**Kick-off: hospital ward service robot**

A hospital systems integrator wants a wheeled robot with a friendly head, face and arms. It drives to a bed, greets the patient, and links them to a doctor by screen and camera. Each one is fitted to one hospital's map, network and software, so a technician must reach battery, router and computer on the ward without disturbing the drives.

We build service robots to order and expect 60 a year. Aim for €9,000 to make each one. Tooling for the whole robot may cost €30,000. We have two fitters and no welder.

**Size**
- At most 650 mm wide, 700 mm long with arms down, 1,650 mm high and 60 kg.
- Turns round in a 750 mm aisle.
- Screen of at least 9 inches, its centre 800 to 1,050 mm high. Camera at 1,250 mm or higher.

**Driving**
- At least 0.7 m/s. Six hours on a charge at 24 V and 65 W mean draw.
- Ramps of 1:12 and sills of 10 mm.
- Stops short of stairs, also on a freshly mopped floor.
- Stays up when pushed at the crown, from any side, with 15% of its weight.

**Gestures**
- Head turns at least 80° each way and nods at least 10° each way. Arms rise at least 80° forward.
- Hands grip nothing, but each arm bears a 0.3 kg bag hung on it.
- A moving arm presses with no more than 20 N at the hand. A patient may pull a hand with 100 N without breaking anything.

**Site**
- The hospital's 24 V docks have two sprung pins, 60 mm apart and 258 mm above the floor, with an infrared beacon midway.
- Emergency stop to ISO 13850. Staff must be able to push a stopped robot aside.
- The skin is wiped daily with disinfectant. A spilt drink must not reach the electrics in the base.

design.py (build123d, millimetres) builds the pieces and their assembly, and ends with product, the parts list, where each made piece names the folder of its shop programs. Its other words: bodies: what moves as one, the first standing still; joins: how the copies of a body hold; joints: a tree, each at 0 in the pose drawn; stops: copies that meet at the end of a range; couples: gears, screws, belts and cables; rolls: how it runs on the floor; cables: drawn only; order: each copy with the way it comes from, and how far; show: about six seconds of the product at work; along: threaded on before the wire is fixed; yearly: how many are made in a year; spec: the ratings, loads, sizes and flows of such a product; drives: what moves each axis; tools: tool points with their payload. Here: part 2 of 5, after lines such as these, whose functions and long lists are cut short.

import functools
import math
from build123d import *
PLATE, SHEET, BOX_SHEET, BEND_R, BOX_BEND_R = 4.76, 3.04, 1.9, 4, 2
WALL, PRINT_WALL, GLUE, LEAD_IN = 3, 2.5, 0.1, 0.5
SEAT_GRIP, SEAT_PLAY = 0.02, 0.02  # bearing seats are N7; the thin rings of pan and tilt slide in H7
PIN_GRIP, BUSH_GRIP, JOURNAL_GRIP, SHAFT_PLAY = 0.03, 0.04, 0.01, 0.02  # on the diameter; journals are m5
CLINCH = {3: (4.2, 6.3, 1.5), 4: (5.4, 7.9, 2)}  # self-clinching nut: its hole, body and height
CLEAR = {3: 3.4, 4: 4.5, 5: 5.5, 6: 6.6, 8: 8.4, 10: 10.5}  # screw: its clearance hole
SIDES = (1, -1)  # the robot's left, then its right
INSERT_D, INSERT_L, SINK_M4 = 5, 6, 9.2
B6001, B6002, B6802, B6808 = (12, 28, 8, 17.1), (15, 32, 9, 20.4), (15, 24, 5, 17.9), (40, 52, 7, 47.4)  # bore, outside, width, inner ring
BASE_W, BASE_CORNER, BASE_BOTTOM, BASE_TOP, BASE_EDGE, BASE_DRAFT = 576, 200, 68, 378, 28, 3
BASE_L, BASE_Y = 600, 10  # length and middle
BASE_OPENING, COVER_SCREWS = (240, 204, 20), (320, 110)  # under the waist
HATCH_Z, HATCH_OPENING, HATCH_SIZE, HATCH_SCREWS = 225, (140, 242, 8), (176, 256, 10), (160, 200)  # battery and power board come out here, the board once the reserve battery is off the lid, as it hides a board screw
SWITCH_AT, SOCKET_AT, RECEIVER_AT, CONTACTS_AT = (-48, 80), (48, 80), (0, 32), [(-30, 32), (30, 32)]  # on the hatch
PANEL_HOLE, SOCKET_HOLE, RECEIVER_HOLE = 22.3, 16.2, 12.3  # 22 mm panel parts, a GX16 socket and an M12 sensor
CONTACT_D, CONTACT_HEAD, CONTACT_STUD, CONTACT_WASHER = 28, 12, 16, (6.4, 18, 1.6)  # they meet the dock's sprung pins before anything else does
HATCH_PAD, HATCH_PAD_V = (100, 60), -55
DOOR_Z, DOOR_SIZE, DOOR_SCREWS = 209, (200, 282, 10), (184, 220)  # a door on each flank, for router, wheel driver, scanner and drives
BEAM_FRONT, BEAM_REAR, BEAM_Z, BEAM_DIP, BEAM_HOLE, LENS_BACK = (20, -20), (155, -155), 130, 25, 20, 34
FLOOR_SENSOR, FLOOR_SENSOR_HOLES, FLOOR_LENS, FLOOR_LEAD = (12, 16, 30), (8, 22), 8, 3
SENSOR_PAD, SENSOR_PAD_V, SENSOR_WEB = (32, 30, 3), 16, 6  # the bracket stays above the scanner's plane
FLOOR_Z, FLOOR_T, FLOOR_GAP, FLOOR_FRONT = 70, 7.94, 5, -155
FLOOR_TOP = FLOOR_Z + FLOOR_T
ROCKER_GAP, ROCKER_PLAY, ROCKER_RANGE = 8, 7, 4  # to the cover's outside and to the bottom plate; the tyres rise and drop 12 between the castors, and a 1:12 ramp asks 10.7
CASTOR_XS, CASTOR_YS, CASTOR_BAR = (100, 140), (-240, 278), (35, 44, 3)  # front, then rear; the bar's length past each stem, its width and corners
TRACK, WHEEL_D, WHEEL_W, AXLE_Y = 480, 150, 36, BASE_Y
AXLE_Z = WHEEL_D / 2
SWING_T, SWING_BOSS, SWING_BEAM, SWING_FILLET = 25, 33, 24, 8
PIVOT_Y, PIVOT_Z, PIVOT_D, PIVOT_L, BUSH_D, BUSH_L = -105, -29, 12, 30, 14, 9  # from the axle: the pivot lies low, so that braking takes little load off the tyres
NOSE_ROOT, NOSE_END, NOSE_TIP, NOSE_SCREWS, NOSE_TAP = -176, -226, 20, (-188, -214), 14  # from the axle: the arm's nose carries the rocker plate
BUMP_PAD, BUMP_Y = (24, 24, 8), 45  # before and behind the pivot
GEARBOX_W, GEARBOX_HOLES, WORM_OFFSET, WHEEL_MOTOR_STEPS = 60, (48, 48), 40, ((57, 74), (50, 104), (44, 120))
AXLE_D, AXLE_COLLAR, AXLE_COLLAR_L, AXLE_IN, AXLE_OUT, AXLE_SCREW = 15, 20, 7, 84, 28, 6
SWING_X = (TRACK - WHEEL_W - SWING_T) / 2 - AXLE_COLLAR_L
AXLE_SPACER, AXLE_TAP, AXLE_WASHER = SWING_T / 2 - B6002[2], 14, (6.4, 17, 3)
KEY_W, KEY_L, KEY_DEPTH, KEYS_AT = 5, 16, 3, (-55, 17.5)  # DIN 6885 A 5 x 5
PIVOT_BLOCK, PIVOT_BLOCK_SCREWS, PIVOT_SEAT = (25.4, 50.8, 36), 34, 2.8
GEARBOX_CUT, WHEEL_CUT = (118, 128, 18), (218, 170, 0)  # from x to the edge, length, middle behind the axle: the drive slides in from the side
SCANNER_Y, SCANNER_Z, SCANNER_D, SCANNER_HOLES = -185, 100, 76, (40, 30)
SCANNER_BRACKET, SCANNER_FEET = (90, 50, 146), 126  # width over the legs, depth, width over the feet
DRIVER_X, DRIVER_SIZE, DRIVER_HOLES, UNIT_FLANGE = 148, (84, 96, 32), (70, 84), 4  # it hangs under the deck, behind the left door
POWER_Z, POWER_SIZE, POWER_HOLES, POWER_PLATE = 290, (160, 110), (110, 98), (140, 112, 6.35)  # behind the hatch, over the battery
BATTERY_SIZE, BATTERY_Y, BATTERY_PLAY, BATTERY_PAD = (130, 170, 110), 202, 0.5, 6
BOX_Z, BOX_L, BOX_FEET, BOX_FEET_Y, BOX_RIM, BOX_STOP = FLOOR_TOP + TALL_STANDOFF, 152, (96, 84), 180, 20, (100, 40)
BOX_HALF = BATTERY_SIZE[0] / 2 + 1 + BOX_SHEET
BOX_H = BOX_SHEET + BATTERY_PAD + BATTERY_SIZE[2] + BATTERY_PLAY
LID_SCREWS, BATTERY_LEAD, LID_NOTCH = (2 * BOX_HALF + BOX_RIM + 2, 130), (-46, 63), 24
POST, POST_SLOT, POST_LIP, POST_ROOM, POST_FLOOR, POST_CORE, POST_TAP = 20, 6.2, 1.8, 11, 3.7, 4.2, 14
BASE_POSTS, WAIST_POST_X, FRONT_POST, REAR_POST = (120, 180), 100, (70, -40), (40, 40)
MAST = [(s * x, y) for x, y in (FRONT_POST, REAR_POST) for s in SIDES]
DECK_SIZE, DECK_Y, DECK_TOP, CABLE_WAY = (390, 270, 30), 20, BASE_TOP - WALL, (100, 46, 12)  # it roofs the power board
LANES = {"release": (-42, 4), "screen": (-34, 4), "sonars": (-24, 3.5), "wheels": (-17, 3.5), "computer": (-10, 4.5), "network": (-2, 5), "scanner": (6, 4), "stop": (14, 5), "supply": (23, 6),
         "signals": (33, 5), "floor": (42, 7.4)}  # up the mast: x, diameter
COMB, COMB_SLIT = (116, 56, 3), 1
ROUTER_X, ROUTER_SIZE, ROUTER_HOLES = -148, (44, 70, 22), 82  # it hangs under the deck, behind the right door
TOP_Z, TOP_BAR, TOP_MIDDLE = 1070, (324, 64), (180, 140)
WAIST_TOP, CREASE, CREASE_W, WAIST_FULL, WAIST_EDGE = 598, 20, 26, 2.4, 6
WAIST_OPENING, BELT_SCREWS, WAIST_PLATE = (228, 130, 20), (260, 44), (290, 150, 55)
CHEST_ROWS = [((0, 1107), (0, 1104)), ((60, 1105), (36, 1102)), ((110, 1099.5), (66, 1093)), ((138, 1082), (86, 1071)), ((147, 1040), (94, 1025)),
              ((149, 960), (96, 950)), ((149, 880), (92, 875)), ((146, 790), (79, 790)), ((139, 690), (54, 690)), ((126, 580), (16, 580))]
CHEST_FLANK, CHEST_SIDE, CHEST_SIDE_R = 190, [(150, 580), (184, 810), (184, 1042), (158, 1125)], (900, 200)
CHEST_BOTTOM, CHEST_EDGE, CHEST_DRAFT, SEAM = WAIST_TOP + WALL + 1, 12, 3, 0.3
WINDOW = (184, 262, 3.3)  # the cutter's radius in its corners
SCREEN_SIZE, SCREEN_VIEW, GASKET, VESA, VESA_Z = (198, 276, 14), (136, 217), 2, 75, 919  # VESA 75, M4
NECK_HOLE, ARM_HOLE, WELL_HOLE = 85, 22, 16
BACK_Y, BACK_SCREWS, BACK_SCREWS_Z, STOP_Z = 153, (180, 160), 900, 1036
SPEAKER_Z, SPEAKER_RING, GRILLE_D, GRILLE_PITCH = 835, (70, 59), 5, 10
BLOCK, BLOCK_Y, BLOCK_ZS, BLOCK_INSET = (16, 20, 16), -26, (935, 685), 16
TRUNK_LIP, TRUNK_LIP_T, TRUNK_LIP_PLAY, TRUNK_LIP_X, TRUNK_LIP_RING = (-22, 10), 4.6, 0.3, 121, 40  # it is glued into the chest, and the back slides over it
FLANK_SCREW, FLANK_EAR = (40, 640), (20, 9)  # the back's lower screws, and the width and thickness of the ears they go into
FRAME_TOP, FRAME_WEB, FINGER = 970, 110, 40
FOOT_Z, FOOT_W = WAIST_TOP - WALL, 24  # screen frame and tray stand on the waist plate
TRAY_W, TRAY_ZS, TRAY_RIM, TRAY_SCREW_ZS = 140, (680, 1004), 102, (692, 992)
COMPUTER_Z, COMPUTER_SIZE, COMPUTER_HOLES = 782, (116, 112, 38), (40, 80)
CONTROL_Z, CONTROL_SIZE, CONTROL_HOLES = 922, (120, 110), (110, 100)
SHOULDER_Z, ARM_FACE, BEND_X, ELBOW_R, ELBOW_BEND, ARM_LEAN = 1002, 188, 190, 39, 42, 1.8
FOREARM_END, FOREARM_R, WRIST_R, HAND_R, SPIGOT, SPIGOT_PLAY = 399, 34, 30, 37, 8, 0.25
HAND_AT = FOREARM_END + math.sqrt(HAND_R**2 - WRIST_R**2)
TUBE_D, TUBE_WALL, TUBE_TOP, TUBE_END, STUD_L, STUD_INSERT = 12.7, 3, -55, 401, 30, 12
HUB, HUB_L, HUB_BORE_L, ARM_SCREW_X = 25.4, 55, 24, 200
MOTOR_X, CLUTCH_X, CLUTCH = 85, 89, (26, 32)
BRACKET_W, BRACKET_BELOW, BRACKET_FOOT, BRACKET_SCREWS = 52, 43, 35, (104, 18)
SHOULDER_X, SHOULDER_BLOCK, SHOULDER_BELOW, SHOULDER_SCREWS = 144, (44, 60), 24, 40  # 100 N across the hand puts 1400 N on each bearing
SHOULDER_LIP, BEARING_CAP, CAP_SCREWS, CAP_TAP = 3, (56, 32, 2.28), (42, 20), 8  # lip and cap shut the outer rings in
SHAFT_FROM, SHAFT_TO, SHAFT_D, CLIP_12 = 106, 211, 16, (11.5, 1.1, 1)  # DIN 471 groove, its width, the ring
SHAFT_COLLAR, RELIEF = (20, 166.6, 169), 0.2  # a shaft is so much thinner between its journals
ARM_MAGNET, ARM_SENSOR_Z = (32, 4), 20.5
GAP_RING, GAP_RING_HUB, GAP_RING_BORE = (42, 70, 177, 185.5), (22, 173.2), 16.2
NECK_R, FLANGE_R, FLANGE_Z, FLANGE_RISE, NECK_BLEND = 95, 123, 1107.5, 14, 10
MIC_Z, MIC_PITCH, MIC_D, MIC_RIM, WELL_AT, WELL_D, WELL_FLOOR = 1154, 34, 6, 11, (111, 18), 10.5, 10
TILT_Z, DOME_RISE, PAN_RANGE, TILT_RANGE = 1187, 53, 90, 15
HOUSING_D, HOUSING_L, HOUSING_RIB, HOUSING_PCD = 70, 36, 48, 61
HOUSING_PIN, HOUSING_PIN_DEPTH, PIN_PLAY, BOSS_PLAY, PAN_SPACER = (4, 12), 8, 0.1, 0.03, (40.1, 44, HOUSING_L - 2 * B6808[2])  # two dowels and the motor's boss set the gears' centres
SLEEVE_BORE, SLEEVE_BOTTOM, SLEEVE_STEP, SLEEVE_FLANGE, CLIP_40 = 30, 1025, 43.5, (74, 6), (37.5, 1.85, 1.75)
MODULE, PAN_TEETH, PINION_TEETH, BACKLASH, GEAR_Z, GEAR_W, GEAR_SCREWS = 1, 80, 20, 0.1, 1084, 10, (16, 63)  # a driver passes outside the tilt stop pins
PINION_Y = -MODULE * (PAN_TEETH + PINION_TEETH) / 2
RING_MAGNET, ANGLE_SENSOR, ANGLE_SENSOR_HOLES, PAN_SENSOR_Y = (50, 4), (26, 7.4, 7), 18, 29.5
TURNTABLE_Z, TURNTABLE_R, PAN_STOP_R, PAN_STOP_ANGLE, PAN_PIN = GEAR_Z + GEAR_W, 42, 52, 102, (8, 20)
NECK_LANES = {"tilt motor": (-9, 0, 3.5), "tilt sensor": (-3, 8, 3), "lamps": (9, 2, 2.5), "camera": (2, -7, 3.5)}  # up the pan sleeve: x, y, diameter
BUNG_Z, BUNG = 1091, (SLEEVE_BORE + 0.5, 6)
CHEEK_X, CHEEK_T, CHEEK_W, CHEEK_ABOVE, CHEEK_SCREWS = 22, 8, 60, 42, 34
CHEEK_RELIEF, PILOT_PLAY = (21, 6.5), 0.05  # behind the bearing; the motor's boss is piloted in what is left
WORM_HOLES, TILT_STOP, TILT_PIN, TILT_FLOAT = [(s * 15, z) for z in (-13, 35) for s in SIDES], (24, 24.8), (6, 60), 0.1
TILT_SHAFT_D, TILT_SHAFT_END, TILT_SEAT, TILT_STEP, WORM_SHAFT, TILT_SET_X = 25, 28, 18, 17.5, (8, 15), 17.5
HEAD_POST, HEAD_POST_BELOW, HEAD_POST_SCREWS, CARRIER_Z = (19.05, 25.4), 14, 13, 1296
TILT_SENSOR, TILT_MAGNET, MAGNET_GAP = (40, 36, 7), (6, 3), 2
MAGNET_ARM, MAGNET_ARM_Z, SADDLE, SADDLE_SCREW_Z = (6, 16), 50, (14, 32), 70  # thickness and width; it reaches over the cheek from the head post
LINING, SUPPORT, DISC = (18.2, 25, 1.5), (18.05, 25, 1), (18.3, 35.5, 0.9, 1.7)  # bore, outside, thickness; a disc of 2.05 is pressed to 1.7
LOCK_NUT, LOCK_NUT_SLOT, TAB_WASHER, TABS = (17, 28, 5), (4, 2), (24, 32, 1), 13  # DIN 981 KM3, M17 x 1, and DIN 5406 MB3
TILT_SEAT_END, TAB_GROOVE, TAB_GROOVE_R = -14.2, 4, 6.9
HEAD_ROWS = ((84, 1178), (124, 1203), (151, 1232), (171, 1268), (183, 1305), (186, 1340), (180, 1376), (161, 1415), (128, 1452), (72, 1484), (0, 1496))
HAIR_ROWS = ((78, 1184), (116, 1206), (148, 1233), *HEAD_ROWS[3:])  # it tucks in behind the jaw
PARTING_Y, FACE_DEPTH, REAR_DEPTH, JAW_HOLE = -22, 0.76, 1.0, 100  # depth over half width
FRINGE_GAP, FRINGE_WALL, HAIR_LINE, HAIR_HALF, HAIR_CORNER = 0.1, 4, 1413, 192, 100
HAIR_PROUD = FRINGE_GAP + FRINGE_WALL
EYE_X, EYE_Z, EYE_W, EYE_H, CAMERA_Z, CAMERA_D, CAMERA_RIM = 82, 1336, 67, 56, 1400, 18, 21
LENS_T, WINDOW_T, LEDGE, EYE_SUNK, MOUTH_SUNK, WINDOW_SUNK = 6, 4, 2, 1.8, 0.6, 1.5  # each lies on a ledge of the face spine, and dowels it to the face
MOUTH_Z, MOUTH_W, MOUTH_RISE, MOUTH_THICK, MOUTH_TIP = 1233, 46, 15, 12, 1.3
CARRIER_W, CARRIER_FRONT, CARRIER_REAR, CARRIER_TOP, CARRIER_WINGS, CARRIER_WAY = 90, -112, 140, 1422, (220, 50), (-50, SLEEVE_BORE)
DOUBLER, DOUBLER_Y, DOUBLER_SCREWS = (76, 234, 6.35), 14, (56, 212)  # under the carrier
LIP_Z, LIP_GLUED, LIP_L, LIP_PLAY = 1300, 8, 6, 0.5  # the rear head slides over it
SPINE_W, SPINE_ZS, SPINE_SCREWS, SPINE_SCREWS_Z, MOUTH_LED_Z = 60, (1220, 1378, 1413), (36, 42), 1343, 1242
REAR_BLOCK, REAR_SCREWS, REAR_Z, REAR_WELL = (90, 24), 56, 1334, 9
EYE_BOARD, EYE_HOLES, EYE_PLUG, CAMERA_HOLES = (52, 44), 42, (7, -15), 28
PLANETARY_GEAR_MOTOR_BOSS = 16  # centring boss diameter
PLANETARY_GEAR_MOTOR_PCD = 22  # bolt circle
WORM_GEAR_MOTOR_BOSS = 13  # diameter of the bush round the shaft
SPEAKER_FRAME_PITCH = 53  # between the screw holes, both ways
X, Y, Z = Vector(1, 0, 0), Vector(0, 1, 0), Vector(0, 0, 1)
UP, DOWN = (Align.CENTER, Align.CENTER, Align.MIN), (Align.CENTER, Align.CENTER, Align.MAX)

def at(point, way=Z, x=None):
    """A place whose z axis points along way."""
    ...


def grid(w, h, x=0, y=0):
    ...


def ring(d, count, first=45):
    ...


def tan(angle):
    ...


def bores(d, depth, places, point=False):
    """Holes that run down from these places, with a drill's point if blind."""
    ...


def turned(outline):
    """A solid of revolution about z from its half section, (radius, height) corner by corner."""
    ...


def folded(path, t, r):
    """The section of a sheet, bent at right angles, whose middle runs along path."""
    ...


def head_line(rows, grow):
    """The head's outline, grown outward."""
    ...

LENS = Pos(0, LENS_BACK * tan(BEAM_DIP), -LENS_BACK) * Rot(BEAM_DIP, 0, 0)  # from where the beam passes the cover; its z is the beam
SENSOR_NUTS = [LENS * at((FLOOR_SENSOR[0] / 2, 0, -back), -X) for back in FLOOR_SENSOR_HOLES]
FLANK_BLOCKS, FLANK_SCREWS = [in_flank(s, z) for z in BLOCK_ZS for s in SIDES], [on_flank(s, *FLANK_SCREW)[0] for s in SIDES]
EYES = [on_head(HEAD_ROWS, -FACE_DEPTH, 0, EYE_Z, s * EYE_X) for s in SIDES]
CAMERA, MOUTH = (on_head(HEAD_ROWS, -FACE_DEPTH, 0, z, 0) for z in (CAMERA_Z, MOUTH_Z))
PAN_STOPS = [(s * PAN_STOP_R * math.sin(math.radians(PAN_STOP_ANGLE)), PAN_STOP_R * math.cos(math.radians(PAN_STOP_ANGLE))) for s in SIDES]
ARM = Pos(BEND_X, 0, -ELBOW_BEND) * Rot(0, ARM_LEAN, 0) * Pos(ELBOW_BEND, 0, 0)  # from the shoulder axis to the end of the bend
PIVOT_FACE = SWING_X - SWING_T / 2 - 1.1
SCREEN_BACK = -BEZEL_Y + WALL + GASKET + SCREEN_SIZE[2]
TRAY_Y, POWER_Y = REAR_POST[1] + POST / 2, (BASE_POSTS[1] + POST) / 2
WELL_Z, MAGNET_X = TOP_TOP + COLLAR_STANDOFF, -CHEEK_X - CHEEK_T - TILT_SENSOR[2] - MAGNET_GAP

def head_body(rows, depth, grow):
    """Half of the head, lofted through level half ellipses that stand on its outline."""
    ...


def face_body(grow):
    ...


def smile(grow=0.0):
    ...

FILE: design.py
def make_hand():
    with BuildPart() as hand:
        with Locations((0, 0, -HAND_AT)):
            Sphere(HAND_R)
            Sphere(HAND_R - PRINT_WALL, mode=Mode.SUBTRACT)
        split(bisect_by=Plane.XY.offset(-FOREARM_END), keep=Keep.BOTTOM)
        with Locations((0, 0, -FOREARM_END)):
            Cylinder(WRIST_R - 1, WALL, align=DOWN)
            Cylinder(10, STUD_INSERT + 7, align=DOWN)
            Cylinder(TUBE_D / 2 + SPIGOT_PLAY, TUBE_END - FOREARM_END + 2, align=DOWN, mode=Mode.SUBTRACT)
            Cylinder(4.5, STUD_INSERT + 7, align=DOWN, mode=Mode.SUBTRACT)
            with PolarLocations(18, 3):
                Cylinder(5, WALL, align=DOWN, mode=Mode.SUBTRACT)
    return hand.part


def make_face_spine():
    low, web, high = SPINE_ZS
    seats = [(eye, EYE_SUNK + LENS_T) for eye in EYES] + [(MOUTH, MOUTH_SUNK + LENS_T), (CAMERA, WINDOW_SUNK + WINDOW_T)]
    *eyes, mouth, camera = [Plane(place).offset(-depth) for place, depth in seats]
    with BuildPart() as spine:
        with Locations((0, CARRIER_FRONT, low)):
            Box(SPINE_W, 60, high - low, align=(Align.CENTER, Align.MAX, Align.MIN))
        with Locations((0, CARRIER_FRONT - 34, EYE_Z)):  # a bridge to each eye
            Box(2 * EYE_X - EYE_W + 2, 30, 20, align=(Align.CENTER, Align.MAX, Align.CENTER))
        with Locations((0, CARRIER_FRONT - WALL, low), (0, CARRIER_FRONT, web)):
            Box(SPINE_W - 14, 70, high - low, align=(Align.CENTER, Align.MAX, Align.MIN), mode=Mode.SUBTRACT)
        screws = [at((x, CARRIER_FRONT, z), Y) for x, z in grid(*SPINE_SCREWS, 0, SPINE_SCREWS_Z)]
        add(bores(12, 12, screws))
        with BuildSketch(*[eye.offset(-LEDGE) for eye in eyes]):
            Ellipse(EYE_W / 2 + 3, EYE_H / 2 + 3)
        with BuildSketch(mouth.offset(-LEDGE), camera.offset(-LEDGE)):
            Rectangle(SPINE_W - 2, CAMERA_D + 8)
        extrude(amount=12)
        add(face_body(-WALL - FRINGE_GAP), mode=Mode.INTERSECT)
        with BuildSketch(*eyes):
            Ellipse(EYE_W / 2, EYE_H / 2)
        with BuildSketch(mouth):
            add(smile())
        with BuildSketch(camera):
            Circle(CAMERA_D / 2)
        extrude(amount=12, mode=Mode.SUBTRACT)
        with BuildSketch(*[eye.offset(1) for eye in eyes]):  # the light passes inside the ledges
            Ellipse(EYE_W / 2 - LEDGE, EYE_H / 2 - LEDGE)
        with BuildSketch(mouth.offset(1)), Locations((0, -2)):
            RectangleRounded(MOUTH_W - 18, MOUTH_THICK + 3, 2)
        with BuildSketch(camera.offset(1)):
            Circle(CAMERA_D / 2 - 1.5)
        extrude(amount=-8, mode=Mode.SUBTRACT)
        add(bores(INSERT_D, 12, screws) + bores(5.1, WALL, [at((0, CARRIER_FRONT, MOUTH_LED_Z), Y)]), mode=Mode.SUBTRACT)
    return spine.part


def head_outline(rows, grow, y):
    """The head's outline at its parting, grown outward and carried to y."""
    half = [Vector(p.X, y, p.Z) for p in head_line(rows, grow)[:-1]]
    points = [*half, Vector(0, y, head_line(rows, grow)[-1].Z), *[Vector(-p.X, y, p.Z) for p in half[::-1]]]
    return Face(Wire([Edge.make_spline(points), Edge.make_line(points[-1], points[0])]))


def make_seam_lip():  # a hoop that is glued into the face and carries the rear head's edge
    glued, guide, curve = -WALL - GLUE, HAIR_PROUD - WALL - LIP_PLAY, 0.3
    front, step, back = PARTING_Y - LIP_GLUED, PARTING_Y + GLUE, PARTING_Y + LIP_L
    with BuildPart() as lip:
        loft([head_outline(HEAD_ROWS, glued - curve, front), head_outline(HEAD_ROWS, glued, step)], ruled=True)
        loft([head_outline(HEAD_ROWS, guide, step), head_outline(HEAD_ROWS, guide, back - 2), head_outline(HEAD_ROWS, guide - 1.5, back)], ruled=True)
        extrude(head_outline(HEAD_ROWS, glued - WALL, front), LIP_GLUED + LIP_L, dir=Y, mode=Mode.SUBTRACT)
        split(bisect_by=Plane.XY.offset(LIP_Z))
    return lip.part


def seam_outline(inset, y):
    """The trunk's section at its seam, shrunk inward and carried to y."""
    (_, middle), (_, flank) = CHEST_ROWS[0]
    with BuildSketch(Plane.XZ.offset(-y), mode=Mode.PRIVATE) as outline:
        Polygon(*CHEST_SIDE, *[(-x, z) for x, z in CHEST_SIDE[::-1]], align=None)
        for (x, z), r in zip(CHEST_SIDE[1:3], CHEST_SIDE_R):
            fillet([v for v in outline.vertices() if abs(v.Y - z) < 0.01], r)
        crown = CHEST_FLANK**2 / (2 * (middle - flank))
        with Locations((0, middle - crown - 2 * GLUE)):
            Circle(crown, mode=Mode.INTERSECT)
        fillet(outline.vertices().group_by(Axis.Y)[-1], CHEST_EDGE)
        offset(amount=-inset, kind=Kind.INTERSECTION)
    return outline.sketch


@functools.cache
def trunk_lip():  # down the left seam, from under the collar to the belt; it carries the screws of chest and back
    (front, back), (w, depth, h), reach, ear = TRUNK_LIP, BLOCK, FLANK_SCREW[0], FLANK_SCREWS[0] * Pos(0, 0, -WALL)
    within = lambda play, y: seam_outline(WALL + play + abs(y) * tan(CHEST_DRAFT), y)
    with BuildPart(mode=Mode.PRIVATE) as lip:
        with BuildPart(mode=Mode.PRIVATE) as room:
            loft([within(GLUE, BLOCK_Y - depth), within(GLUE, -SEAM)], ruled=True)
            loft([within(TRUNK_LIP_PLAY, -SEAM), within(TRUNK_LIP_PLAY, back - 2), within(TRUNK_LIP_PLAY + 1.5, back)], ruled=True)
        add(room.part)
        extrude(seam_outline(WALL + TRUNK_LIP_T, 0), 100, both=True, mode=Mode.SUBTRACT)
        with BuildSketch(Plane.YZ.offset(TRUNK_LIP_X)):
            with Locations((front, CHEST_BOTTOM + 2)):
                Rectangle(back - front, FLANGE_Z, align=(Align.MIN, Align.MIN))
            with Locations(*[(0, place.position.Z) for place in FLANK_BLOCKS[::2]]):
                Rectangle(depth - BLOCK_Y, 2 * h, align=(Align.MAX, Align.CENTER))
            with Locations((0, SHOULDER_Z)):
                Circle(TRUNK_LIP_RING)
            with Locations((ARM_HOLE, SHOULDER_Z)):  # open to the back, so that it passes the gap ring
                SlotCenterToCenter(2 * ARM_HOLE, 2 * ARM_HOLE + 1, mode=Mode.SUBTRACT)
        extrude(amount=CHEST_FLANK, mode=Mode.INTERSECT)
        with BuildPart(mode=Mode.PRIVATE) as bosses:
            with Locations(*FLANK_BLOCKS[::2]), Locations((-w / 2, 0, 0)):
                Box(w / 2 + BLOCK_INSET - WALL - 3, h, depth, align=(Align.MIN, Align.CENTER, Align.MAX))
            with BuildSketch(Plane(ear).offset(-2)), Locations((0, -reach / 2)):
                SlotCenterToCenter(reach, FLANK_EAR[0], rotation=90)
            extrude(amount=2 - FLANK_EAR[1])
        add(bosses.part)
        with Locations(ear):
            Cylinder(FLANK_EAR[0] / 2 - 2, WALL, align=DOWN)
        add(bores(INSERT_D, FLANK_EAR[1], [ear]) + bores(INSERT_D, depth, FLANK_BLOCKS[::2]), mode=Mode.SUBTRACT)
    return lip.part


def make_left_trunk_lip():
    return trunk_lip()


def make_right_trunk_lip():
    with BuildPart() as lip:
        add(mirror(trunk_lip(), Plane.YZ, mode=Mode.PRIVATE))
    return lip.part


def make_sensor_bracket():  # its origin lies where the beam passes the cover; its pad is glued to the corner's inside
    (w, h, t), corner = SENSOR_PAD, BASE_CORNER - (BEAM_Z - BASE_BOTTOM) * tan(BASE_DRAFT)
    low, high = SENSOR_PAD_V, SENSOR_PAD_V + h
    rear = [(LENS * Pos(0, s * FLOOR_SENSOR[1] / 2, -FLOOR_SENSOR[2])).position for s in SIDES]
    cone = lambda inset: at((0, 0, -corner), Y) * turned([(0, 0), (corner - inset, 0), (corner - inset - 2 * high * tan(BASE_DRAFT), 2 * high), (0, 2 * high)])
    with BuildPart() as bracket:
        with Locations((0, low, 0)):
            Box(w, h, LENS_BACK, align=(Align.CENTER, Align.MIN, Align.MAX))
        add(cone(WALL + GLUE + t), mode=Mode.SUBTRACT)
        with BuildSketch(Plane.YZ.offset(FLOOR_SENSOR[0] / 2)):
            Polygon((high, 0), (low, 0), (low - SENSOR_WEB / 2, -LENS_BACK - 2), *[(p.Y, p.Z) for p in rear[::-1]], align=None)
        extrude(amount=SENSOR_WEB)
        add(cone(WALL + GLUE), mode=Mode.INTERSECT)
        add(bores(4, SENSOR_WEB, SENSOR_NUTS), mode=Mode.SUBTRACT)
    return bracket.part


def make_magnet_arm():  # about the tilt axis; it straddles the head post
    (t, w), (d, h), post = MAGNET_ARM, TILT_MAGNET, -HEAD_POST[0] / 2
    with BuildPart() as arm:
        with BuildSketch(Plane.XZ):
            Polygon((MAGNET_X, -w / 2), (MAGNET_X, MAGNET_ARM_Z), (post, MAGNET_ARM_Z), (post, MAGNET_ARM_Z + 2 * t), (MAGNET_X - t, MAGNET_ARM_Z + t), (MAGNET_X - t, -w / 2), align=None)
        extrude(amount=w / 2, both=True)
        with Locations((post - t, 0, MAGNET_ARM_Z)):
            Box(SADDLE[0], HEAD_POST[1] + 2 * WALL, SADDLE[1], align=(Align.MIN, Align.CENTER, Align.MIN))
        with Locations((post, 0, MAGNET_ARM_Z)):
            Box(SADDLE[0], HEAD_POST[1] + 2 * GLUE, SADDLE[1], align=(Align.MIN, Align.CENTER, Align.MIN), mode=Mode.SUBTRACT)
        add(bores(CLEAR[4], t, [at((post, 0, SADDLE_SCREW_Z), X)]) + bores(d + 2 * GLUE, h, [at((MAGNET_X, 0, 0), X)]), mode=Mode.SUBTRACT)
    return arm.part


def make_rear_block():
    with BuildPart() as block:
        with Locations((0, CARRIER_REAR, REAR_Z)):
            Box(REAR_BLOCK[0], 40, REAR_BLOCK[1], align=(Align.CENTER, Align.MIN, Align.CENTER))
        add(head_body(HAIR_ROWS, REAR_DEPTH, HAIR_PROUD - WALL - FRINGE_GAP), mode=Mode.INTERSECT)
        wells = [at((s * REAR_SCREWS / 2, CARRIER_REAR + 45, REAR_Z), Y) for s in SIDES]
        add(bores(REAR_WELL, 39, wells) + bores(CLEAR[4], 45, wells), mode=Mode.SUBTRACT)
    return block.part


# ================================================================ Lenses, pads and blocks
def make_eye_lens():
    with BuildPart() as lens:
        with BuildSketch():
            Ellipse(EYE_W / 2 - GLUE, EYE_H / 2 - GLUE)
        extrude(amount=LENS_T)
    return lens.part


def make_mouth_lens():
    with BuildPart() as lens:
        extrude(smile(-GLUE), LENS_T, dir=Z)
    return lens.part


def make_camera_window():
    with BuildPart() as window:
        Cylinder(CAMERA_D / 2 - GLUE, WINDOW_T, align=UP)
    return window.part


def make_hatch():
    with BuildPart() as hatch:
        with BuildSketch():
            RectangleRounded(*HATCH_SIZE)
            for d, points in ((CLEAR[4], grid(*HATCH_SCREWS)), (PANEL_HOLE, [SWITCH_AT]), (SOCKET_HOLE, [SOCKET_AT]), (RECEIVER_HOLE, [RECEIVER_AT]), (CLEAR[6], CONTACTS_AT)):
                with Locations(*points):
                    Circle(d / 2, mode=Mode.SUBTRACT)
        extrude(amount=WALL)
    return hatch.part


def make_side_door():
    with BuildPart() as door:
        with BuildSketch():
            RectangleRounded(*DOOR_SIZE)
            with GridLocations(*DOOR_SCREWS, 2, 2):
                Circle(CLEAR[4] / 2, mode=Mode.SUBTRACT)
        extrude(amount=WALL)
    return door.part


def make_speaker_ring():  # it gives the cone room
    with BuildPart() as piece:
        with BuildSketch():
            RectangleRounded(SPEAKER_RING[0], SPEAKER_RING[0], 8)
            Circle(SPEAKER_RING[1] / 2, mode=Mode.SUBTRACT)
            with GridLocations(SPEAKER_FRAME_PITCH, SPEAKER_FRAME_PITCH, 2, 2):
                Circle(CLEAR[3] / 2, mode=Mode.SUBTRACT)
        extrude(amount=WALL)
    return piece.part


def make_hatch_pad():  # it presses the battery home
    with BuildPart() as pad:
        with BuildSketch():
            RectangleRounded(*HATCH_PAD, 5)
        extrude(amount=25)  # the battery squeezes it to 18
    return pad.part


def make_battery_pad():
    with BuildPart() as pad:
        with BuildSketch():
            RectangleRounded(BATTERY_SIZE[0] - 6, BOX_L, 5)
            with Locations(*grid(*BOX_FEET, 0, BOX_FEET_Y - BATTERY_Y)):
                Circle(5, mode=Mode.SUBTRACT)
        extrude(amount=BATTERY_PAD)
    return pad.part


def make_screen_gasket():
    with BuildPart() as gasket:
        with BuildSketch():
            RectangleRounded(*SCREEN_SIZE[:2], 4)
            RectangleRounded(WINDOW[0] + 1, WINDOW[1] + 1, WINDOW[2], mode=Mode.SUBTRACT)
        extrude(amount=1.5 * GASKET)  # the chest squeezes it by a third
    return gasket.part


def make_bump_pad():
    with BuildPart() as pad:
        with BuildSketch():
            RectangleRounded(*BUMP_PAD[:2], 2)
        extrude(amount=BUMP_PAD[2])
    return pad.part


def make_cable_comb():  # plugs pass through its slit, and each cable is gripped in its hole
    with BuildPart() as comb:
        with BuildSketch():
            RectangleRounded(*COMB[:2], 6)
            Rectangle(CABLE_WAY[0] - 6, COMB_SLIT, mode=Mode.SUBTRACT)
            for x, d in LANES.values():
                with Locations((x, 0)):
                    Circle(d / 2, mode=Mode.SUBTRACT)
        extrude(amount=COMB[2])
    return comb.part


def make_cable_bung():  # it grips the cables in the pan sleeve and in the head carrier
    with BuildPart() as bung:
        with BuildSketch():
            Circle(BUNG[0] / 2)
            for x, y, d in NECK_LANES.values():
                with Locations(at((x, y, 0), Z, (x, y, 0))):
                    Circle(d / 2, mode=Mode.SUBTRACT)
                    Rectangle(BUNG[0], COMB_SLIT, align=(Align.MIN, Align.CENTER), mode=Mode.SUBTRACT)
        extrude(amount=BUNG[1])
    return bung.part


def make_shell_block():  # it is glued behind a screw of the hatch or a door
    w, depth, h = BLOCK
    with BuildPart() as block:
        Box(w, h, depth, align=DOWN)
        Hole(INSERT_D / 2)
    return block.part


# ================================================================ Plates and brackets
BASE_POST_AT, WAIST_POST_AT = grid(*BASE_POSTS), [(s * WAIST_POST_X, 0) for s in SIDES]
CASTOR_AT = [(s * x, y) for x, y in zip(CASTOR_XS, CASTOR_YS) for s in SIDES]
PIVOT_BLOCK_AT = [(s * (PIVOT_FACE - PIVOT_BLOCK[0] / 2), AXLE_Y + PIVOT_Y) for s in SIDES]
PIVOT_SCREWS_AT = [(x, y + s * PIVOT_BLOCK_SCREWS / 2) for x, y in PIVOT_BLOCK_AT for s in SIDES]
BUMP_AT, NOSE_SCREWS_AT = grid(2 * SWING_X, 2 * BUMP_Y, 0, AXLE_Y + PIVOT_Y), [(s * SWING_X, AXLE_Y + y) for s in SIDES for y in NOSE_SCREWS]
FLOOR_M4 = [*[(s * SCANNER_FEET / 2, SCANNER_Y) for s in SIDES], *grid(*BOX_FEET, 0, BOX_FEET_Y)]
DRIVER_SCREWS_AT, ROUTER_AT = grid(*DRIVER_HOLES, DRIVER_X), [(ROUTER_X, s * ROUTER_HOLES / 2) for s in SIDES]
SHOULDER_SCREWS_AT, BRACKET_SCREWS_AT = grid(2 * SHOULDER_X, SHOULDER_SCREWS), grid(2 * BRACKET_SCREWS[0], BRACKET_SCREWS[1])
WELLS_AT, PAN_MOTOR_SCREWS = [(s * WELL_AT[0], WELL_AT[1]) for s in SIDES], [(x, y + PINION_Y) for x, y in ring(PLANETARY_GEAR_MOTOR_PCD, 4)]
CHEEK_SCREWS_AT, HOUSING_PINS_AT, DOUBLER_SCREWS_AT = grid(2 * CHEEK_X + CHEEK_T, CHEEK_SCREWS), ring(HOUSING_PCD, 2, 0), grid(*DOUBLER_SCREWS, 0, DOUBLER_Y)
EYE_SCREWS_AT = [(s * EYE_X + u * EYE_HOLES / 2, EYE_Z) for s in SIDES for u in SIDES]
REAR_SCREWS_AT, HEAD_POST_AT = [(s * REAR_SCREWS / 2, REAR_Z) for s in SIDES], [(0, s * HEAD_POST_SCREWS / 2) for s in SIDES]
FRAME_SCREW_ZS, FRAME_X = BLOCK_ZS, FRONT_POST[0] + POST / 2


def make_bottom_plate():  # the rear castors' stems screw into it, and thin nuts lock them
    with BuildPart() as plate:
        with BuildSketch():
            with Locations((0, BASE_Y)):
                RectangleRounded(BASE_W - 2 * FLOOR_GAP, BASE_L - 2 * FLOOR_GAP, BASE_CORNER - FLOOR_GAP)
            with Locations((0, FLOOR_FRONT)):
                Rectangle(BASE_W, BASE_L, align=(Align.CENTER, Align.MAX), mode=Mode.SUBTRACT)
                RectangleRounded(SCANNER_BRACKET[2], 2 * (FLOOR_FRONT - SCANNER_Y) + SCANNER_BRACKET[1], 6)  # a tongue for the scanner
            for x, length, y in (GEARBOX_CUT, WHEEL_CUT):
                with Locations(*[(s * BASE_W / 2, AXLE_Y + y) for s in SIDES]):
                    RectangleRounded(BASE_W - 2 * x, length, 6, mode=Mode.SUBTRACT)
            for d, points in ((10, CASTOR_AT[2:]), (CLEAR[6], PIVOT_SCREWS_AT), (CLEAR[5], BASE_POST_AT), (4, FLOOR_M4)):
                with Locations(*points):
                    Circle(d / 2, mode=Mode.SUBTRACT)
        extrude(amount=FLOOR_T)
    return plate.part


def make_rocker_plate():
    with BuildPart() as plate:
        with BuildSketch():
            with Locations((0, BASE_Y)):
                RectangleRounded(BASE_W - 2 * ROCKER_GAP, BASE_L - 2 * ROCKER_GAP, BASE_CORNER - ROCKER_GAP)
            with Locations((0, FLOOR_FRONT - ROCKER_PLAY)):
                Rectangle(BASE_W, BASE_L, align=(Align.CENTER, Align.MIN), mode=Mode.SUBTRACT)
                RectangleRounded(SCANNER_BRACKET[2] + 2 * ROCKER_PLAY, 2 * (FLOOR_FRONT - SCANNER_Y) + SCANNER_BRACKET[1], 6 + ROCKER_PLAY, mode=Mode.SUBTRACT)
            for d, points in ((CLEAR[10], CASTOR_AT[:2]), (CLEAR[6], NOSE_SCREWS_AT)):
                with Locations(*points):
                    Circle(d / 2, mode=Mode.SUBTRACT)
        extrude(amount=PLATE)
    return plate.part


def make_castor_bar():
    with BuildPart() as bar:
        with BuildSketch():
            RectangleRounded(2 * (CASTOR_XS[0] + CASTOR_BAR[0]), *CASTOR_BAR[1:])
            with GridLocations(2 * CASTOR_XS[0], 0, 2, 1):
                Circle(5, mode=Mode.SUBTRACT)  # M10: the castor's stem screws in, and a thin nut locks it
        extrude(amount=PLATE)
    return bar.part


def make_bearing_cap():  # it bears on the outer ring alone
    with BuildPart() as cap:
        with BuildSketch():
            RectangleRounded(*BEARING_CAP[:2], 4)
            Circle(B6001[1] / 2 - 2, mode=Mode.SUBTRACT)
            with GridLocations(*CAP_SCREWS, 2, 2):
                Circle(CLEAR[3] / 2, mode=Mode.SUBTRACT)
        extrude(amount=BEARING_CAP[2])
    return cap.part


def make_power_plate():
    with BuildPart() as plate:
        with BuildSketch():
            RectangleRounded(*POWER_PLATE[:2], 3)
            for d, points in ((CLEAR[5], [(s * BASE_POSTS[0] / 2, 0) for s in SIDES]), (3, grid(*POWER_HOLES))):
                with Locations(*points):
                    Circle(d / 2, mode=Mode.SUBTRACT)
        extrude(amount=POWER_PLATE[2])
    return plate.part


def make_deck():
    with BuildPart() as deck:
        with BuildSketch():
            with Locations((0, DECK_Y)):
                RectangleRounded(*DECK_SIZE)
            RectangleRounded(*CABLE_WAY, mode=Mode.SUBTRACT)
            for d, points in ((CLEAR[5], BASE_POST_AT + MAST + WAIST_POST_AT), (4, grid(*COVER_SCREWS) + DRIVER_SCREWS_AT), (3, ROUTER_AT)):
                with Locations(*points):
                    Circle(d / 2, mode=Mode.SUBTRACT)
        extrude(amount=PLATE)
    return deck.part


def make_waist_plate():
    with BuildPart() as plate:
        with BuildSketch():
            RectangleRounded(*WAIST_PLATE)
            RectangleRounded(*CABLE_WAY, mode=Mode.SUBTRACT)
            with Locations(*MAST):
                Rectangle(POST + 1, POST + 1, mode=Mode.SUBTRACT)
            for d, points in ((CLEAR[5], WAIST_POST_AT), (4, grid(*BELT_SCREWS))):
                with Locations(*points):
                    Circle(d / 2, mode=Mode.SUBTRACT)
        extrude(amount=PLATE)
    return plate.part


def make_top_plate():
    with BuildPart() as plate:
        with BuildSketch() as outline:
            (x0, y0), (x1, y1) = [(w / 2, h / 2) for w, h in (TOP_MIDDLE, TOP_BAR)]
            half = [(x0, -y0), (x1, -y1), (x1, y1), (x0, y0)]
            Polygon(*half, *[(-x, -y) for x, y in half], align=None)
            fillet(outline.vertices(), 4)
            for d, points in ((HOUSING_RIB, [(0, 0)]), (CLEAR[5], MAST + SHOULDER_SCREWS_AT), (CLEAR[4], ring(HOUSING_PCD, 4) + BRACKET_SCREWS_AT), (CLEAR[3], PAN_MOTOR_SCREWS),
                              (PLANETARY_GEAR_MOTOR_BOSS + BOSS_PLAY, [(0, PINION_Y)]), (HOUSING_PIN[0] + PIN_PLAY, HOUSING_PINS_AT), (PAN_PIN[0] - PIN_GRIP, PAN_STOPS), (4, WELLS_AT)):
                with Locations(*points):
                    Circle(d / 2, mode=Mode.SUBTRACT)
        extrude(amount=PLATE)
    return plate.part


def make_turntable_blank():
    with BuildPart(mode=Mode.PRIVATE) as table:
        with BuildSketch():
            Circle(TURNTABLE_R)
            with Locations((0, PAN_STOP_R - 10)):
                SlotCenterToCenter(20, 24, rotation=90)
            for d, points in ((B6808[0] + 0.3, [(0, 0)]), (CLEAR[4], grid(*GEAR_SCREWS)), (PAN_PIN[0] - PIN_GRIP, [(0, PAN_STOP_R)])):
                with Locations(*points):
                    Circle(d / 2, mode=Mode.SUBTRACT)
        extrude(amount=PLATE)
    return table.part


def make_turntable():
    with BuildPart() as table:
        add(make_turntable_blank())
        with Locations(*[at((x, y, 0), -Z) for x, y in CHEEK_SCREWS_AT]):
            CounterSinkHole(CLEAR[4] / 2, SINK_M4 / 2, counter_sink_angle=90)
    return table.part


def make_scanner_bracket():
    w, depth, feet = SCANNER_BRACKET
    top, low, leg = SCANNER_Z - FLOOR_TOP - SHEET / 2, SHEET / 2, (w - SHEET) / 2
    with BuildPart() as bracket:
        with BuildSketch(Plane.XZ):
            add(folded([(-feet / 2, low), (-leg, low), (-leg, top), (leg, top), (leg, low), (feet / 2, low)], SHEET, BEND_R))
        extrude(amount=depth / 2, both=True)
        with GridLocations(*SCANNER_HOLES, 2, 2):
            Hole(CLEAR[3] / 2)
        with GridLocations(SCANNER_FEET, 0, 2, 1):
            Hole(CLEAR[4] / 2)
    return bracket.part


def make_battery_box():
    t, length, wall = BOX_SHEET, BATTERY_SIZE[1], BOX_HALF - BOX_SHEET / 2
    with BuildPart() as box:
        with BuildSketch(Plane.XZ):
            add(folded([(-BOX_HALF - BOX_RIM, BOX_H - t / 2), (-wall, BOX_H - t / 2), (-wall, t / 2), (wall, t / 2), (wall, BOX_H - t / 2), (BOX_HALF + BOX_RIM, BOX_H - t / 2)], t, BOX_BEND_R))
        extrude(amount=BOX_L / 2, both=True)
        with BuildSketch(Plane.YZ):
            add(folded([(2 - BOX_L / 2, t / 2), (-(length + t) / 2, t / 2), (-(length + t) / 2, BOX_STOP[1])], t, BOX_BEND_R))
        extrude(amount=BOX_STOP[0] / 2, both=True)
        with Locations(*grid(*BOX_FEET, 0, BOX_FEET_Y - BATTERY_Y)):
            Hole(CLEAR[4] / 2)
        with GridLocations(*LID_SCREWS, 2, 2):
            Hole(CLINCH[3][0] / 2)
    return box.part


def make_battery_lid():
    with BuildPart() as lid:
        with BuildSketch():
            RectangleRounded(2 * (BOX_HALF + BOX_RIM), BOX_L, 3)
            with GridLocations(*LID_SCREWS, 2, 2):
                Circle(CLEAR[3] / 2, mode=Mode.SUBTRACT)
            with Locations((BATTERY_LEAD[0], BATTERY_SIZE[1] / 2)):  # the battery slides out with its lead
                SlotCenterToCenter(BATTERY_SIZE[1] - 2 * BATTERY_LEAD[1], LID_NOTCH, rotation=90, mode=Mode.SUBTRACT)
        extrude(amount=BOX_SHEET)
    return lid.part

def make_screen_frame():
    web, leg, back = SCREEN_BACK + SHEET / 2, FRAME_X + SHEET / 2, BLOCK_Y + SHEET / 2
    edge, low = BLOCK_Y - BEND_R - 1, FOOT_Z
    with BuildPart() as frame:
        with BuildSketch(Plane.XY.offset(low)):
            add(folded([(-BASE_CORNER, back), (-leg, back), (-leg, web), (leg, web), (leg, back), (BASE_CORNER, back)], SHEET, BEND_R))
        extrude(amount=FRAME_TOP - low)
        with BuildSketch(Plane.YZ):
            Polygon((web - 5, FRAME_TOP), (web - 5, FRAME_TOP - FRAME_WEB), (web + 20, FRAME_TOP - FRAME_WEB), (edge - FOOT_W, low + FINGER), (edge - FOOT_W, low), (edge, low), (edge, FRAME_TOP), align=None)
            with Locations(*[(edge, z) for z in BLOCK_ZS]):
                Rectangle(30, FINGER)
        extrude(amount=BASE_CORNER, both=True, mode=Mode.INTERSECT)
        add([place * Pos(BLOCK[0] / 2 - 1, 0, 0) * Box(80, 2 * FINGER, 20, align=(Align.MIN, Align.CENTER, Align.CENTER), mode=Mode.PRIVATE) for place in FLANK_BLOCKS], mode=Mode.SUBTRACT)
        add(bores(CLEAR[4], 5, [place * Pos(0, 0, 4) for place in FLANK_BLOCKS] + [at((x, web + 2, z), Y) for x, z in grid(VESA, VESA, 0, VESA_Z)]), mode=Mode.SUBTRACT)
        add(bores(CLEAR[5], 4, [at((s * (leg + 2), FRONT_POST[1], z), X * s) for z in FRAME_SCREW_ZS for s in SIDES]), mode=Mode.SUBTRACT)
    return frame.part


def make_tray():
    web, leg, back = TRAY_Y + SHEET / 2, (TRAY_W - SHEET) / 2, BACK_Y - WALL - SHEET / 2
    with BuildPart() as tray:
        with BuildSketch(*[Plane.XY.offset(BACK_SCREWS_Z + s * BACK_SCREWS[1] / 2) for s in SIDES]):
            add(folded([(-TRAY_RIM, back), (-leg, back), (-leg, web), (leg, web), (leg, back), (TRAY_RIM, back)], SHEET, BEND_R))
        extrude(amount=FINGER / 2, both=True)
        with BuildSketch(Plane.XZ.offset(-web)):
            with Locations((0, sum(TRAY_ZS) / 2)):
                RectangleRounded(TRAY_W - 2 * (SHEET + BEND_R + 1), TRAY_ZS[1] - TRAY_ZS[0], 3)
            with Locations(*[(s * REAR_POST[0], FOOT_Z) for s in SIDES]):
                Rectangle(POST, TRAY_ZS[0] - FOOT_Z, align=(Align.CENTER, Align.MIN))
        extrude(amount=SHEET / 2, both=True)
        for d, points in ((CLEAR[5], [(s * REAR_POST[0], z) for z in TRAY_SCREW_ZS for s in SIDES]), (CLEAR[3], grid(*COMPUTER_HOLES, 0, COMPUTER_Z)), (3, grid(*CONTROL_HOLES, 0, CONTROL_Z))):
            add(bores(d, 4, [at((x, web + 2, z), Y) for x, z in points]), mode=Mode.SUBTRACT)
        add(bores(CLINCH[4][0], 4, [at((x, back + 2, z), Y) for x, z in grid(*BACK_SCREWS, 0, BACK_SCREWS_Z)]), mode=Mode.SUBTRACT)
    return tray.part


def make_motor_bracket():
    top = TOP_Z - SHOULDER_Z - SHEET / 2
    with BuildPart() as bracket:
        with BuildSketch(Plane.XZ):
            add(folded([(MOTOR_X + SHEET / 2, -BRACKET_BELOW), (MOTOR_X + SHEET / 2, top), (MOTOR_X + BRACKET_FOOT, top)], SHEET, BEND_R))
        extrude(amount=BRACKET_W / 2, both=True)
        with BuildSketch(Plane.YZ.offset(MOTOR_X)):
            Circle(WORM_GEAR_MOTOR_BOSS / 2 + GLUE)  # the motor's pilot
            with Locations(*[(u, -v) for u, v in WORM_HOLES]):
                Circle(CLEAR[4] / 2)
        extrude(amount=SHEET, mode=Mode.SUBTRACT)
        with Locations(*[(BRACKET_SCREWS[0], s * BRACKET_SCREWS[1] / 2) for s in SIDES]):
            Hole(CLINCH[4][0] / 2)
        with Locations(*[(WELL_AT[0], s * WELL_AT[1]) for s in SIDES]):  # the collar standoff's stud ends here
            Hole(CLEAR[5] / 2)
    return bracket.part


def make_head_carrier():
    front, rear, deck = CARRIER_FRONT + SHEET / 2, CARRIER_REAR - SHEET / 2, CARRIER_Z + SHEET / 2
    with BuildPart() as carrier:
        with BuildSketch(Plane.YZ):
            add(folded([(front, CARRIER_TOP), (front, deck), (rear, deck), (rear, REAR_Z + REAR_BLOCK[1] / 2)], SHEET, BEND_R))
        extrude(amount=CARRIER_W / 2, both=True)
        with BuildSketch(Plane.XZ.offset(-front)), Locations((0, EYE_Z + 2)):
            RectangleRounded(*CARRIER_WINGS, 6)
        extrude(amount=SHEET / 2, both=True)
        for d, points in ((CLEAR[4], grid(*SPINE_SCREWS, 0, SPINE_SCREWS_Z)), (CLEAR[3], [(s * CAMERA_HOLES / 2, CAMERA_Z) for s in SIDES]), (3, EYE_SCREWS_AT), (12, [(0, CAMERA_Z)])):
            add(bores(d, 4, [at((x, front + 2, z), Y) for x, z in points]), mode=Mode.SUBTRACT)
        add(bores(CLINCH[4][0], 4, [at((x, rear + 2, z), Y) for x, z in REAR_SCREWS_AT]), mode=Mode.SUBTRACT)
        with Locations(*[(x, y, deck) for x, y in HEAD_POST_AT]):
            Hole(CLEAR[5] / 2, SHEET)
        with Locations(*[(x, y, deck) for x, y in DOUBLER_SCREWS_AT]):
            Hole(CLEAR[4] / 2, SHEET)
        with Locations((0, CARRIER_WAY[0], deck)):
            Hole(CARRIER_WAY[1] / 2, SHEET)
    return carrier.part


def make_carrier_doubler():  # it makes the carrier nine times as stiff, in bending and in twist
    with BuildPart() as plate:
        with BuildSketch():
            with Locations((0, DOUBLER_Y)):
                RectangleRounded(*DOUBLER[:2], 6)
            for d, points in ((CLEAR[5], HEAD_POST_AT), (4, DOUBLER_SCREWS_AT), (BUNG[0] + 1.5, [(0, CARRIER_WAY[0])])):
                with Locations(*points):
                    Circle(d / 2, mode=Mode.SUBTRACT)
        extrude(amount=DOUBLER[2])
    return plate.part


# ================================================================ Sawn pieces
def post_section():
    half, lip = POST / 2, POST / 2 - POST_LIP
    slot = [(POST_SLOT / 2, half + 1), (POST_SLOT / 2, lip), (POST_ROOM / 2, lip), (POST_ROOM / 2, POST_ROOM / 2 + 1.5), (POST_FLOOR - 1.5, POST_FLOOR)]
    with BuildSketch(mode=Mode.PRIVATE) as section:
        Rectangle(POST, POST)
        chamfer(section.vertices(), 0.8)
        with PolarLocations(0, 4):
            Polygon(*[(-x, y) for x, y in slot], *slot[::-1], align=None, mode=Mode.SUBTRACT)
        Circle(POST_CORE / 2, mode=Mode.SUBTRACT)
    return section.sketch


def post(length):
    with BuildPart() as piece:
        extrude(post_section(), length, dir=Z)
        add(bores(5, POST_TAP, [Pos(0, 0, length), at((0, 0, 0), -Z)]), mode=Mode.SUBTRACT)
    return piece.part


BASE_POST_L, WAIST_POST_L, MAST_L = DECK_TOP - PLATE - FLOOR_TOP, WAIST_TOP - WALL - PLATE - DECK_TOP, TOP_Z - DECK_TOP
HEAD_POST_L = CARRIER_Z - DOUBLER[2] - TILT_Z


def make_base_post():
    return post(BASE_POST_L)


def make_waist_post():
    return post(WAIST_POST_L)


def make_mast_post():
    return post(MAST_L)


def make_head_post():  # about the tilt axis
    with BuildPart() as piece:
        with Locations((0, 0, HEAD_POST_L)):
            Box(*HEAD_POST, HEAD_POST_L + HEAD_POST_BELOW, align=DOWN)
        with Locations(at((HEAD_POST[0] / 2, 0, 0), X)):
            CounterSinkHole(TILT_SEAT / 2, TILT_SEAT / 2 + LEAD_IN, counter_sink_angle=90)
        add(bores(5, POST_TAP, [Pos(x, y, HEAD_POST_L) for x, y in HEAD_POST_AT]) + bores(4, 10, [at((-HEAD_POST[0] / 2, 0, SADDLE_SCREW_Z), -X)]), mode=Mode.SUBTRACT)
    return piece.part


def make_arm_tube():
    with BuildPart() as tube:
        with Locations((0, 0, -TUBE_END)):
            Cylinder(TUBE_D / 2, TUBE_END - TUBE_TOP, align=UP)
            Cylinder(4, STUD_L - STUD_INSERT + 2, align=UP, mode=Mode.SUBTRACT)
        Hole(TUBE_D / 2 - TUBE_WALL)
    return tube.part


def make_arm_hub():
    with BuildPart() as hub:
        with Locations((ARM_FACE, 0, 0)):
            Box(HUB_L, HUB, HUB, align=(Align.MIN, Align.CENTER, Align.CENTER))
        mouth = at((ARM_FACE, 0, 0), -X)
        add(bores(SHAFT_D, HUB_BORE_L, [mouth], point=True) + bores(6, ARM.position.X - ARM_FACE, [mouth]), mode=Mode.SUBTRACT)
        with Locations(mouth):
            Cone(SHAFT_D / 2, SHAFT_D / 2 + LEAD_IN, LEAD_IN, align=DOWN, mode=Mode.SUBTRACT)
        with Locations(at((ARM_SCREW_X, 0, 0), Y)):
            Hole(CLEAR[5] / 2)
        with Locations(ARM):
            Cylinder(TUBE_D / 2 + 0.05, 2 * ELBOW_BEND, align=UP, mode=Mode.SUBTRACT)
    return hub.part


# ================================================================ Milled pieces
def seat(bearing, place, depth, fit=-SEAT_GRIP):
    """A bearing's seat with its lead-in, sunk at place."""
    r = (bearing[1] + fit) / 2
    return place * turned([(0, 0), (r + LEAD_IN, 0), (r, -LEAD_IN), (r, -depth), (0, -depth)])


SWING_LOW, SWING_HIGH, NOSE_TOP = PIVOT_Z - SWING_BEAM / 2, PIVOT_Z + SWING_BEAM / 2, FLOOR_Z - AXLE_Z


def swing_outline():
    """Seen along the axle, which is its origin; x runs to the rear. Its beam lies under the bottom plate."""
    with BuildSketch(mode=Mode.PRIVATE) as outline:
        Polygon((NOSE_ROOT, SWING_LOW), (SWING_BOSS, SWING_LOW), (SWING_BOSS, SWING_BOSS), (-SWING_BOSS, SWING_BOSS), (-SWING_BOSS, SWING_HIGH), (NOSE_ROOT, SWING_HIGH), (NOSE_ROOT, NOSE_TOP),
                (NOSE_END, NOSE_TOP), (NOSE_END, NOSE_TOP - NOSE_TIP), align=None)
        fillet([v for v in outline.vertices() if abs(v.Y - NOSE_TOP) > 0.01], SWING_FILLET)
    return outline.sketch


def make_swing_arm():
    with BuildPart() as arm:
        extrude(swing_outline(), SWING_T / 2, both=True)
        add(seat(B6002, Pos(0, 0, SWING_T / 2), SWING_T - AXLE_SPACER), mode=Mode.SUBTRACT)
        Hole(B6002[1] / 2 - 2)
        with GridLocations(*GEARBOX_HOLES, 2, 2):
            Hole(CLEAR[5] / 2)
        with Locations((PIVOT_Y, PIVOT_Z)):
            Hole(BUSH_D / 2)
        add(bores(6, NOSE_TAP, [at((x, NOSE_TOP, 0), Y) for x in NOSE_SCREWS]), mode=Mode.SUBTRACT)
    return arm.part


def make_pivot_block():  # it hangs under the bottom plate
    w, length, h = PIVOT_BLOCK
    with BuildPart() as block:
        Box(w, length, h, align=UP)
        with Locations(at((w / 2, 0, FLOOR_Z - AXLE_Z - PIVOT_Z), X)):
            CounterBoreHole(5, PIVOT_D / 2, PIVOT_SEAT)
        add(bores(6, 15, [at((0, s * PIVOT_BLOCK_SCREWS / 2, 0), -Z) for s in SIDES]), mode=Mode.SUBTRACT)
    return block.part


def make_shoulder_block():  # its z is the shaft, its y points up
    t, w = SHOULDER_BLOCK
    top = TOP_Z - SHOULDER_Z
    with BuildPart() as block:
        with Locations((0, (top - SHOULDER_BELOW) / 2)):
            Box(w, top + SHOULDER_BELOW, t)
        add(seat(B6001, Pos(0, 0, t / 2), t - SHOULDER_LIP), mode=Mode.SUBTRACT)
        Hole(B6001[1] / 2 - 2)
        add(bores(5, 12, [at((s * SHOULDER_SCREWS / 2, top, 0), Y) for s in SIDES]), mode=Mode.SUBTRACT)
        add(bores(3, CAP_TAP, [Pos(s * ANGLE_SENSOR_HOLES / 2, ARM_SENSOR_Z, t / 2) for s in SIDES] + [Pos(x, y, t / 2) for x, y in grid(*CAP_SCREWS)]), mode=Mode.SUBTRACT)
    return block.part


CHEEK_BELOW = TILT_Z - TURNTABLE_Z - PLATE


def make_cheek():  # its z is the tilt shaft, from the inner face outward; its y points up
    with BuildPart() as cheek:
        with Locations((0, (CHEEK_ABOVE - CHEEK_BELOW) / 2)):
            Box(CHEEK_W, CHEEK_ABOVE + CHEEK_BELOW, CHEEK_T, align=UP)
        add(seat(B6802, at((0, 0, 0), -Z), B6802[2] + TILT_FLOAT, SEAT_PLAY), mode=Mode.SUBTRACT)
        add(bores(*CHEEK_RELIEF, [at((0, 0, 0), -Z)]), mode=Mode.SUBTRACT)
        Hole((WORM_GEAR_MOTOR_BOSS + PILOT_PLAY) / 2)
        with Locations(*WORM_HOLES):
            Hole(CLEAR[4] / 2)
        with Locations(*[(s * TILT_STOP[0], TILT_STOP[1]) for s in SIDES]):
            Hole((TILT_PIN[0] - PIN_GRIP) / 2)
        add(bores(4, 10, [at((s * CHEEK_SCREWS / 2, -CHEEK_BELOW, CHEEK_T / 2), -Y) for s in SIDES]), mode=Mode.SUBTRACT)
    return cheek.part


# ================================================================ Turned pieces: half sections as (radius, height)
def journal(r, z, way):
    """The lead-in at a shaft's end z, met going along way."""
    return [(r - LEAD_IN, z), (r, z + way * LEAD_IN)][::way]


AXLE_R, AXLE_JOURNAL = (AXLE_D - SHAFT_PLAY) / 2, (AXLE_D + JOURNAL_GRIP) / 2
AXLE_OUTLINE = [*journal(AXLE_R, -AXLE_IN, 1), (AXLE_R, -SWING_T), (AXLE_JOURNAL, 2 - SWING_T), (AXLE_JOURNAL, 0), (AXLE_COLLAR / 2, 0), (AXLE_COLLAR / 2, AXLE_COLLAR_L), (AXLE_R, AXLE_COLLAR_L), *journal(AXLE_R, AXLE_OUT, -1)]
CLIP_X, SHAFT_STEP = SHOULDER_X - SHOULDER_BLOCK[0] / 2 + SHOULDER_LIP, SHOULDER_X + SHOULDER_BLOCK[0] / 2
SHAFT_R, SHAFT_JOURNAL, TILT_JOURNAL, PAN_JOURNAL = SHAFT_D / 2 - SHAFT_PLAY, *[(bearing[0] + JOURNAL_GRIP) / 2 for bearing in (B6001, B6802, B6808)]
SHAFT_RELIEF, SLEEVE_RELIEF = (CLIP_X + B6001[2] + 1, SHAFT_STEP - B6001[2] - 1), (TOP_Z - HOUSING_L + B6808[2] + 1, TOP_Z - B6808[2] - 1)
SHAFT_OUTLINE = [*journal(SHAFT_JOURNAL - SHAFT_PLAY, SHAFT_FROM, 1), (SHAFT_JOURNAL - SHAFT_PLAY, CLIP_X - 1), (SHAFT_JOURNAL, CLIP_X - 0.2), (SHAFT_JOURNAL, SHAFT_STEP), (SHAFT_R, SHAFT_STEP), (SHAFT_R, SHAFT_COLLAR[1]), (SHAFT_COLLAR[0] / 2, SHAFT_COLLAR[1]), (SHAFT_COLLAR[0] / 2, SHAFT_COLLAR[2]),
                 (SHAFT_R, SHAFT_COLLAR[2]), *journal(SHAFT_R, SHAFT_TO, -1)]
TILT_R, TILT_COLLAR, DISCS_AT = TILT_SEAT / 2 - SHAFT_PLAY, HEAD_POST[0] / 2 + LINING[2], -HEAD_POST[0] / 2 - SUPPORT[2] - DISC[3]
TAB_WASHER_AT, TILT_THREAD = DISCS_AT - DISC[3] - SUPPORT[2] - TAB_WASHER[2], LOCK_NUT[0] / 2
TILT_OUTLINE = [*journal(TILT_JOURNAL, -TILT_SHAFT_END, 1), (TILT_JOURNAL, -CHEEK_X), *journal(TILT_THREAD, -CHEEK_X, 1), (TILT_THREAD, TILT_SEAT_END - LEAD_IN), (TILT_R, TILT_SEAT_END), (TILT_R, TILT_COLLAR),
                (TILT_SHAFT_D / 2, TILT_COLLAR), (TILT_SHAFT_D / 2, CHEEK_X - 1), (TILT_STEP / 2, CHEEK_X - 1), (TILT_STEP / 2, CHEEK_X), (TILT_JOURNAL, CHEEK_X), *journal(TILT_JOURNAL, TILT_SHAFT_END, -1)]
TAB_GROOVE_ENDS = (-TILT_SHAFT_END - TAB_GROOVE / 2, TILT_SEAT_END + TAB_GROOVE / 2)
FLANGE_BOTTOM, SLEEVE_SPIGOT, CLIP_Z = GEAR_Z - SLEEVE_FLANGE[1], TURNTABLE_Z + PLATE - 1, TOP_Z - HOUSING_L
SLEEVE_OUTLINE = [*journal(PAN_JOURNAL - SHAFT_PLAY, SLEEVE_BOTTOM, 1), (PAN_JOURNAL - SHAFT_PLAY, CLIP_Z - 1), (PAN_JOURNAL, CLIP_Z - 0.2), (PAN_JOURNAL, TOP_Z), (SLEEVE_STEP / 2, TOP_Z), (SLEEVE_STEP / 2, FLANGE_BOTTOM), (SLEEVE_FLANGE[0] / 2, FLANGE_BOTTOM),
                  (SLEEVE_FLANGE[0] / 2, GEAR_Z), (B6808[0] / 2 - SHAFT_PLAY, GEAR_Z), *journal(B6808[0] / 2 - SHAFT_PLAY, SLEEVE_SPIGOT, -1)]
PAN_SEAT = (B6808[1] + SEAT_PLAY) / 2
HOUSING_BORE = [(PAN_SEAT + LEAD_IN, 0), (PAN_SEAT, -LEAD_IN), (PAN_SEAT, -B6808[2]), (HOUSING_RIB / 2, -B6808[2])]
GAP_RING_OUTLINE = [*journal(GAP_RING_HUB[0] / 2, GAP_RING_HUB[1], 1), (GAP_RING_HUB[0] / 2, GAP_RING[2]), (GAP_RING[0] / 2, GAP_RING[2]), (GAP_RING[0] / 2, GAP_RING[3]), (GAP_RING[1] / 2, GAP_RING[3]),
                    (GAP_RING[1] / 2, ARM_FACE - 0.3)]
CONTACT_OUTLINE = [*journal(3, -CONTACT_STUD, 1), (3, 0), (CONTACT_D / 2, 0), (CONTACT_D / 2, CONTACT_HEAD - 1.5), (CONTACT_D / 2 - 1.5, CONTACT_HEAD)]


def shaft(outline, bore=0):
    return turned([(bore / 2, outline[0][1]), *outline, (bore / 2, outline[-1][1])])


def clip_groove(clip, top):
    return turned([(clip[0] / 2, top), (clip[0], top), (clip[0], top - clip[1]), (clip[0] / 2, top - clip[1])])


def relief(bearing, low, high):
    return clip_groove((bearing[0] - RELIEF, high - low), high)


def make_axle():
    with BuildPart() as axle:
        add(shaft(AXLE_OUTLINE))
        with BuildSketch(Plane.YZ.offset(AXLE_D / 2 - KEY_DEPTH)), Locations(*[(0, z) for z in KEYS_AT]):
            SlotOverall(KEY_L, KEY_W, rotation=90)
        extrude(amount=KEY_W, mode=Mode.SUBTRACT)
        add(bores(AXLE_SCREW, AXLE_TAP, [Pos(0, 0, AXLE_OUT), at((0, 0, -AXLE_IN), -Z)]), mode=Mode.SUBTRACT)
    return axle.part
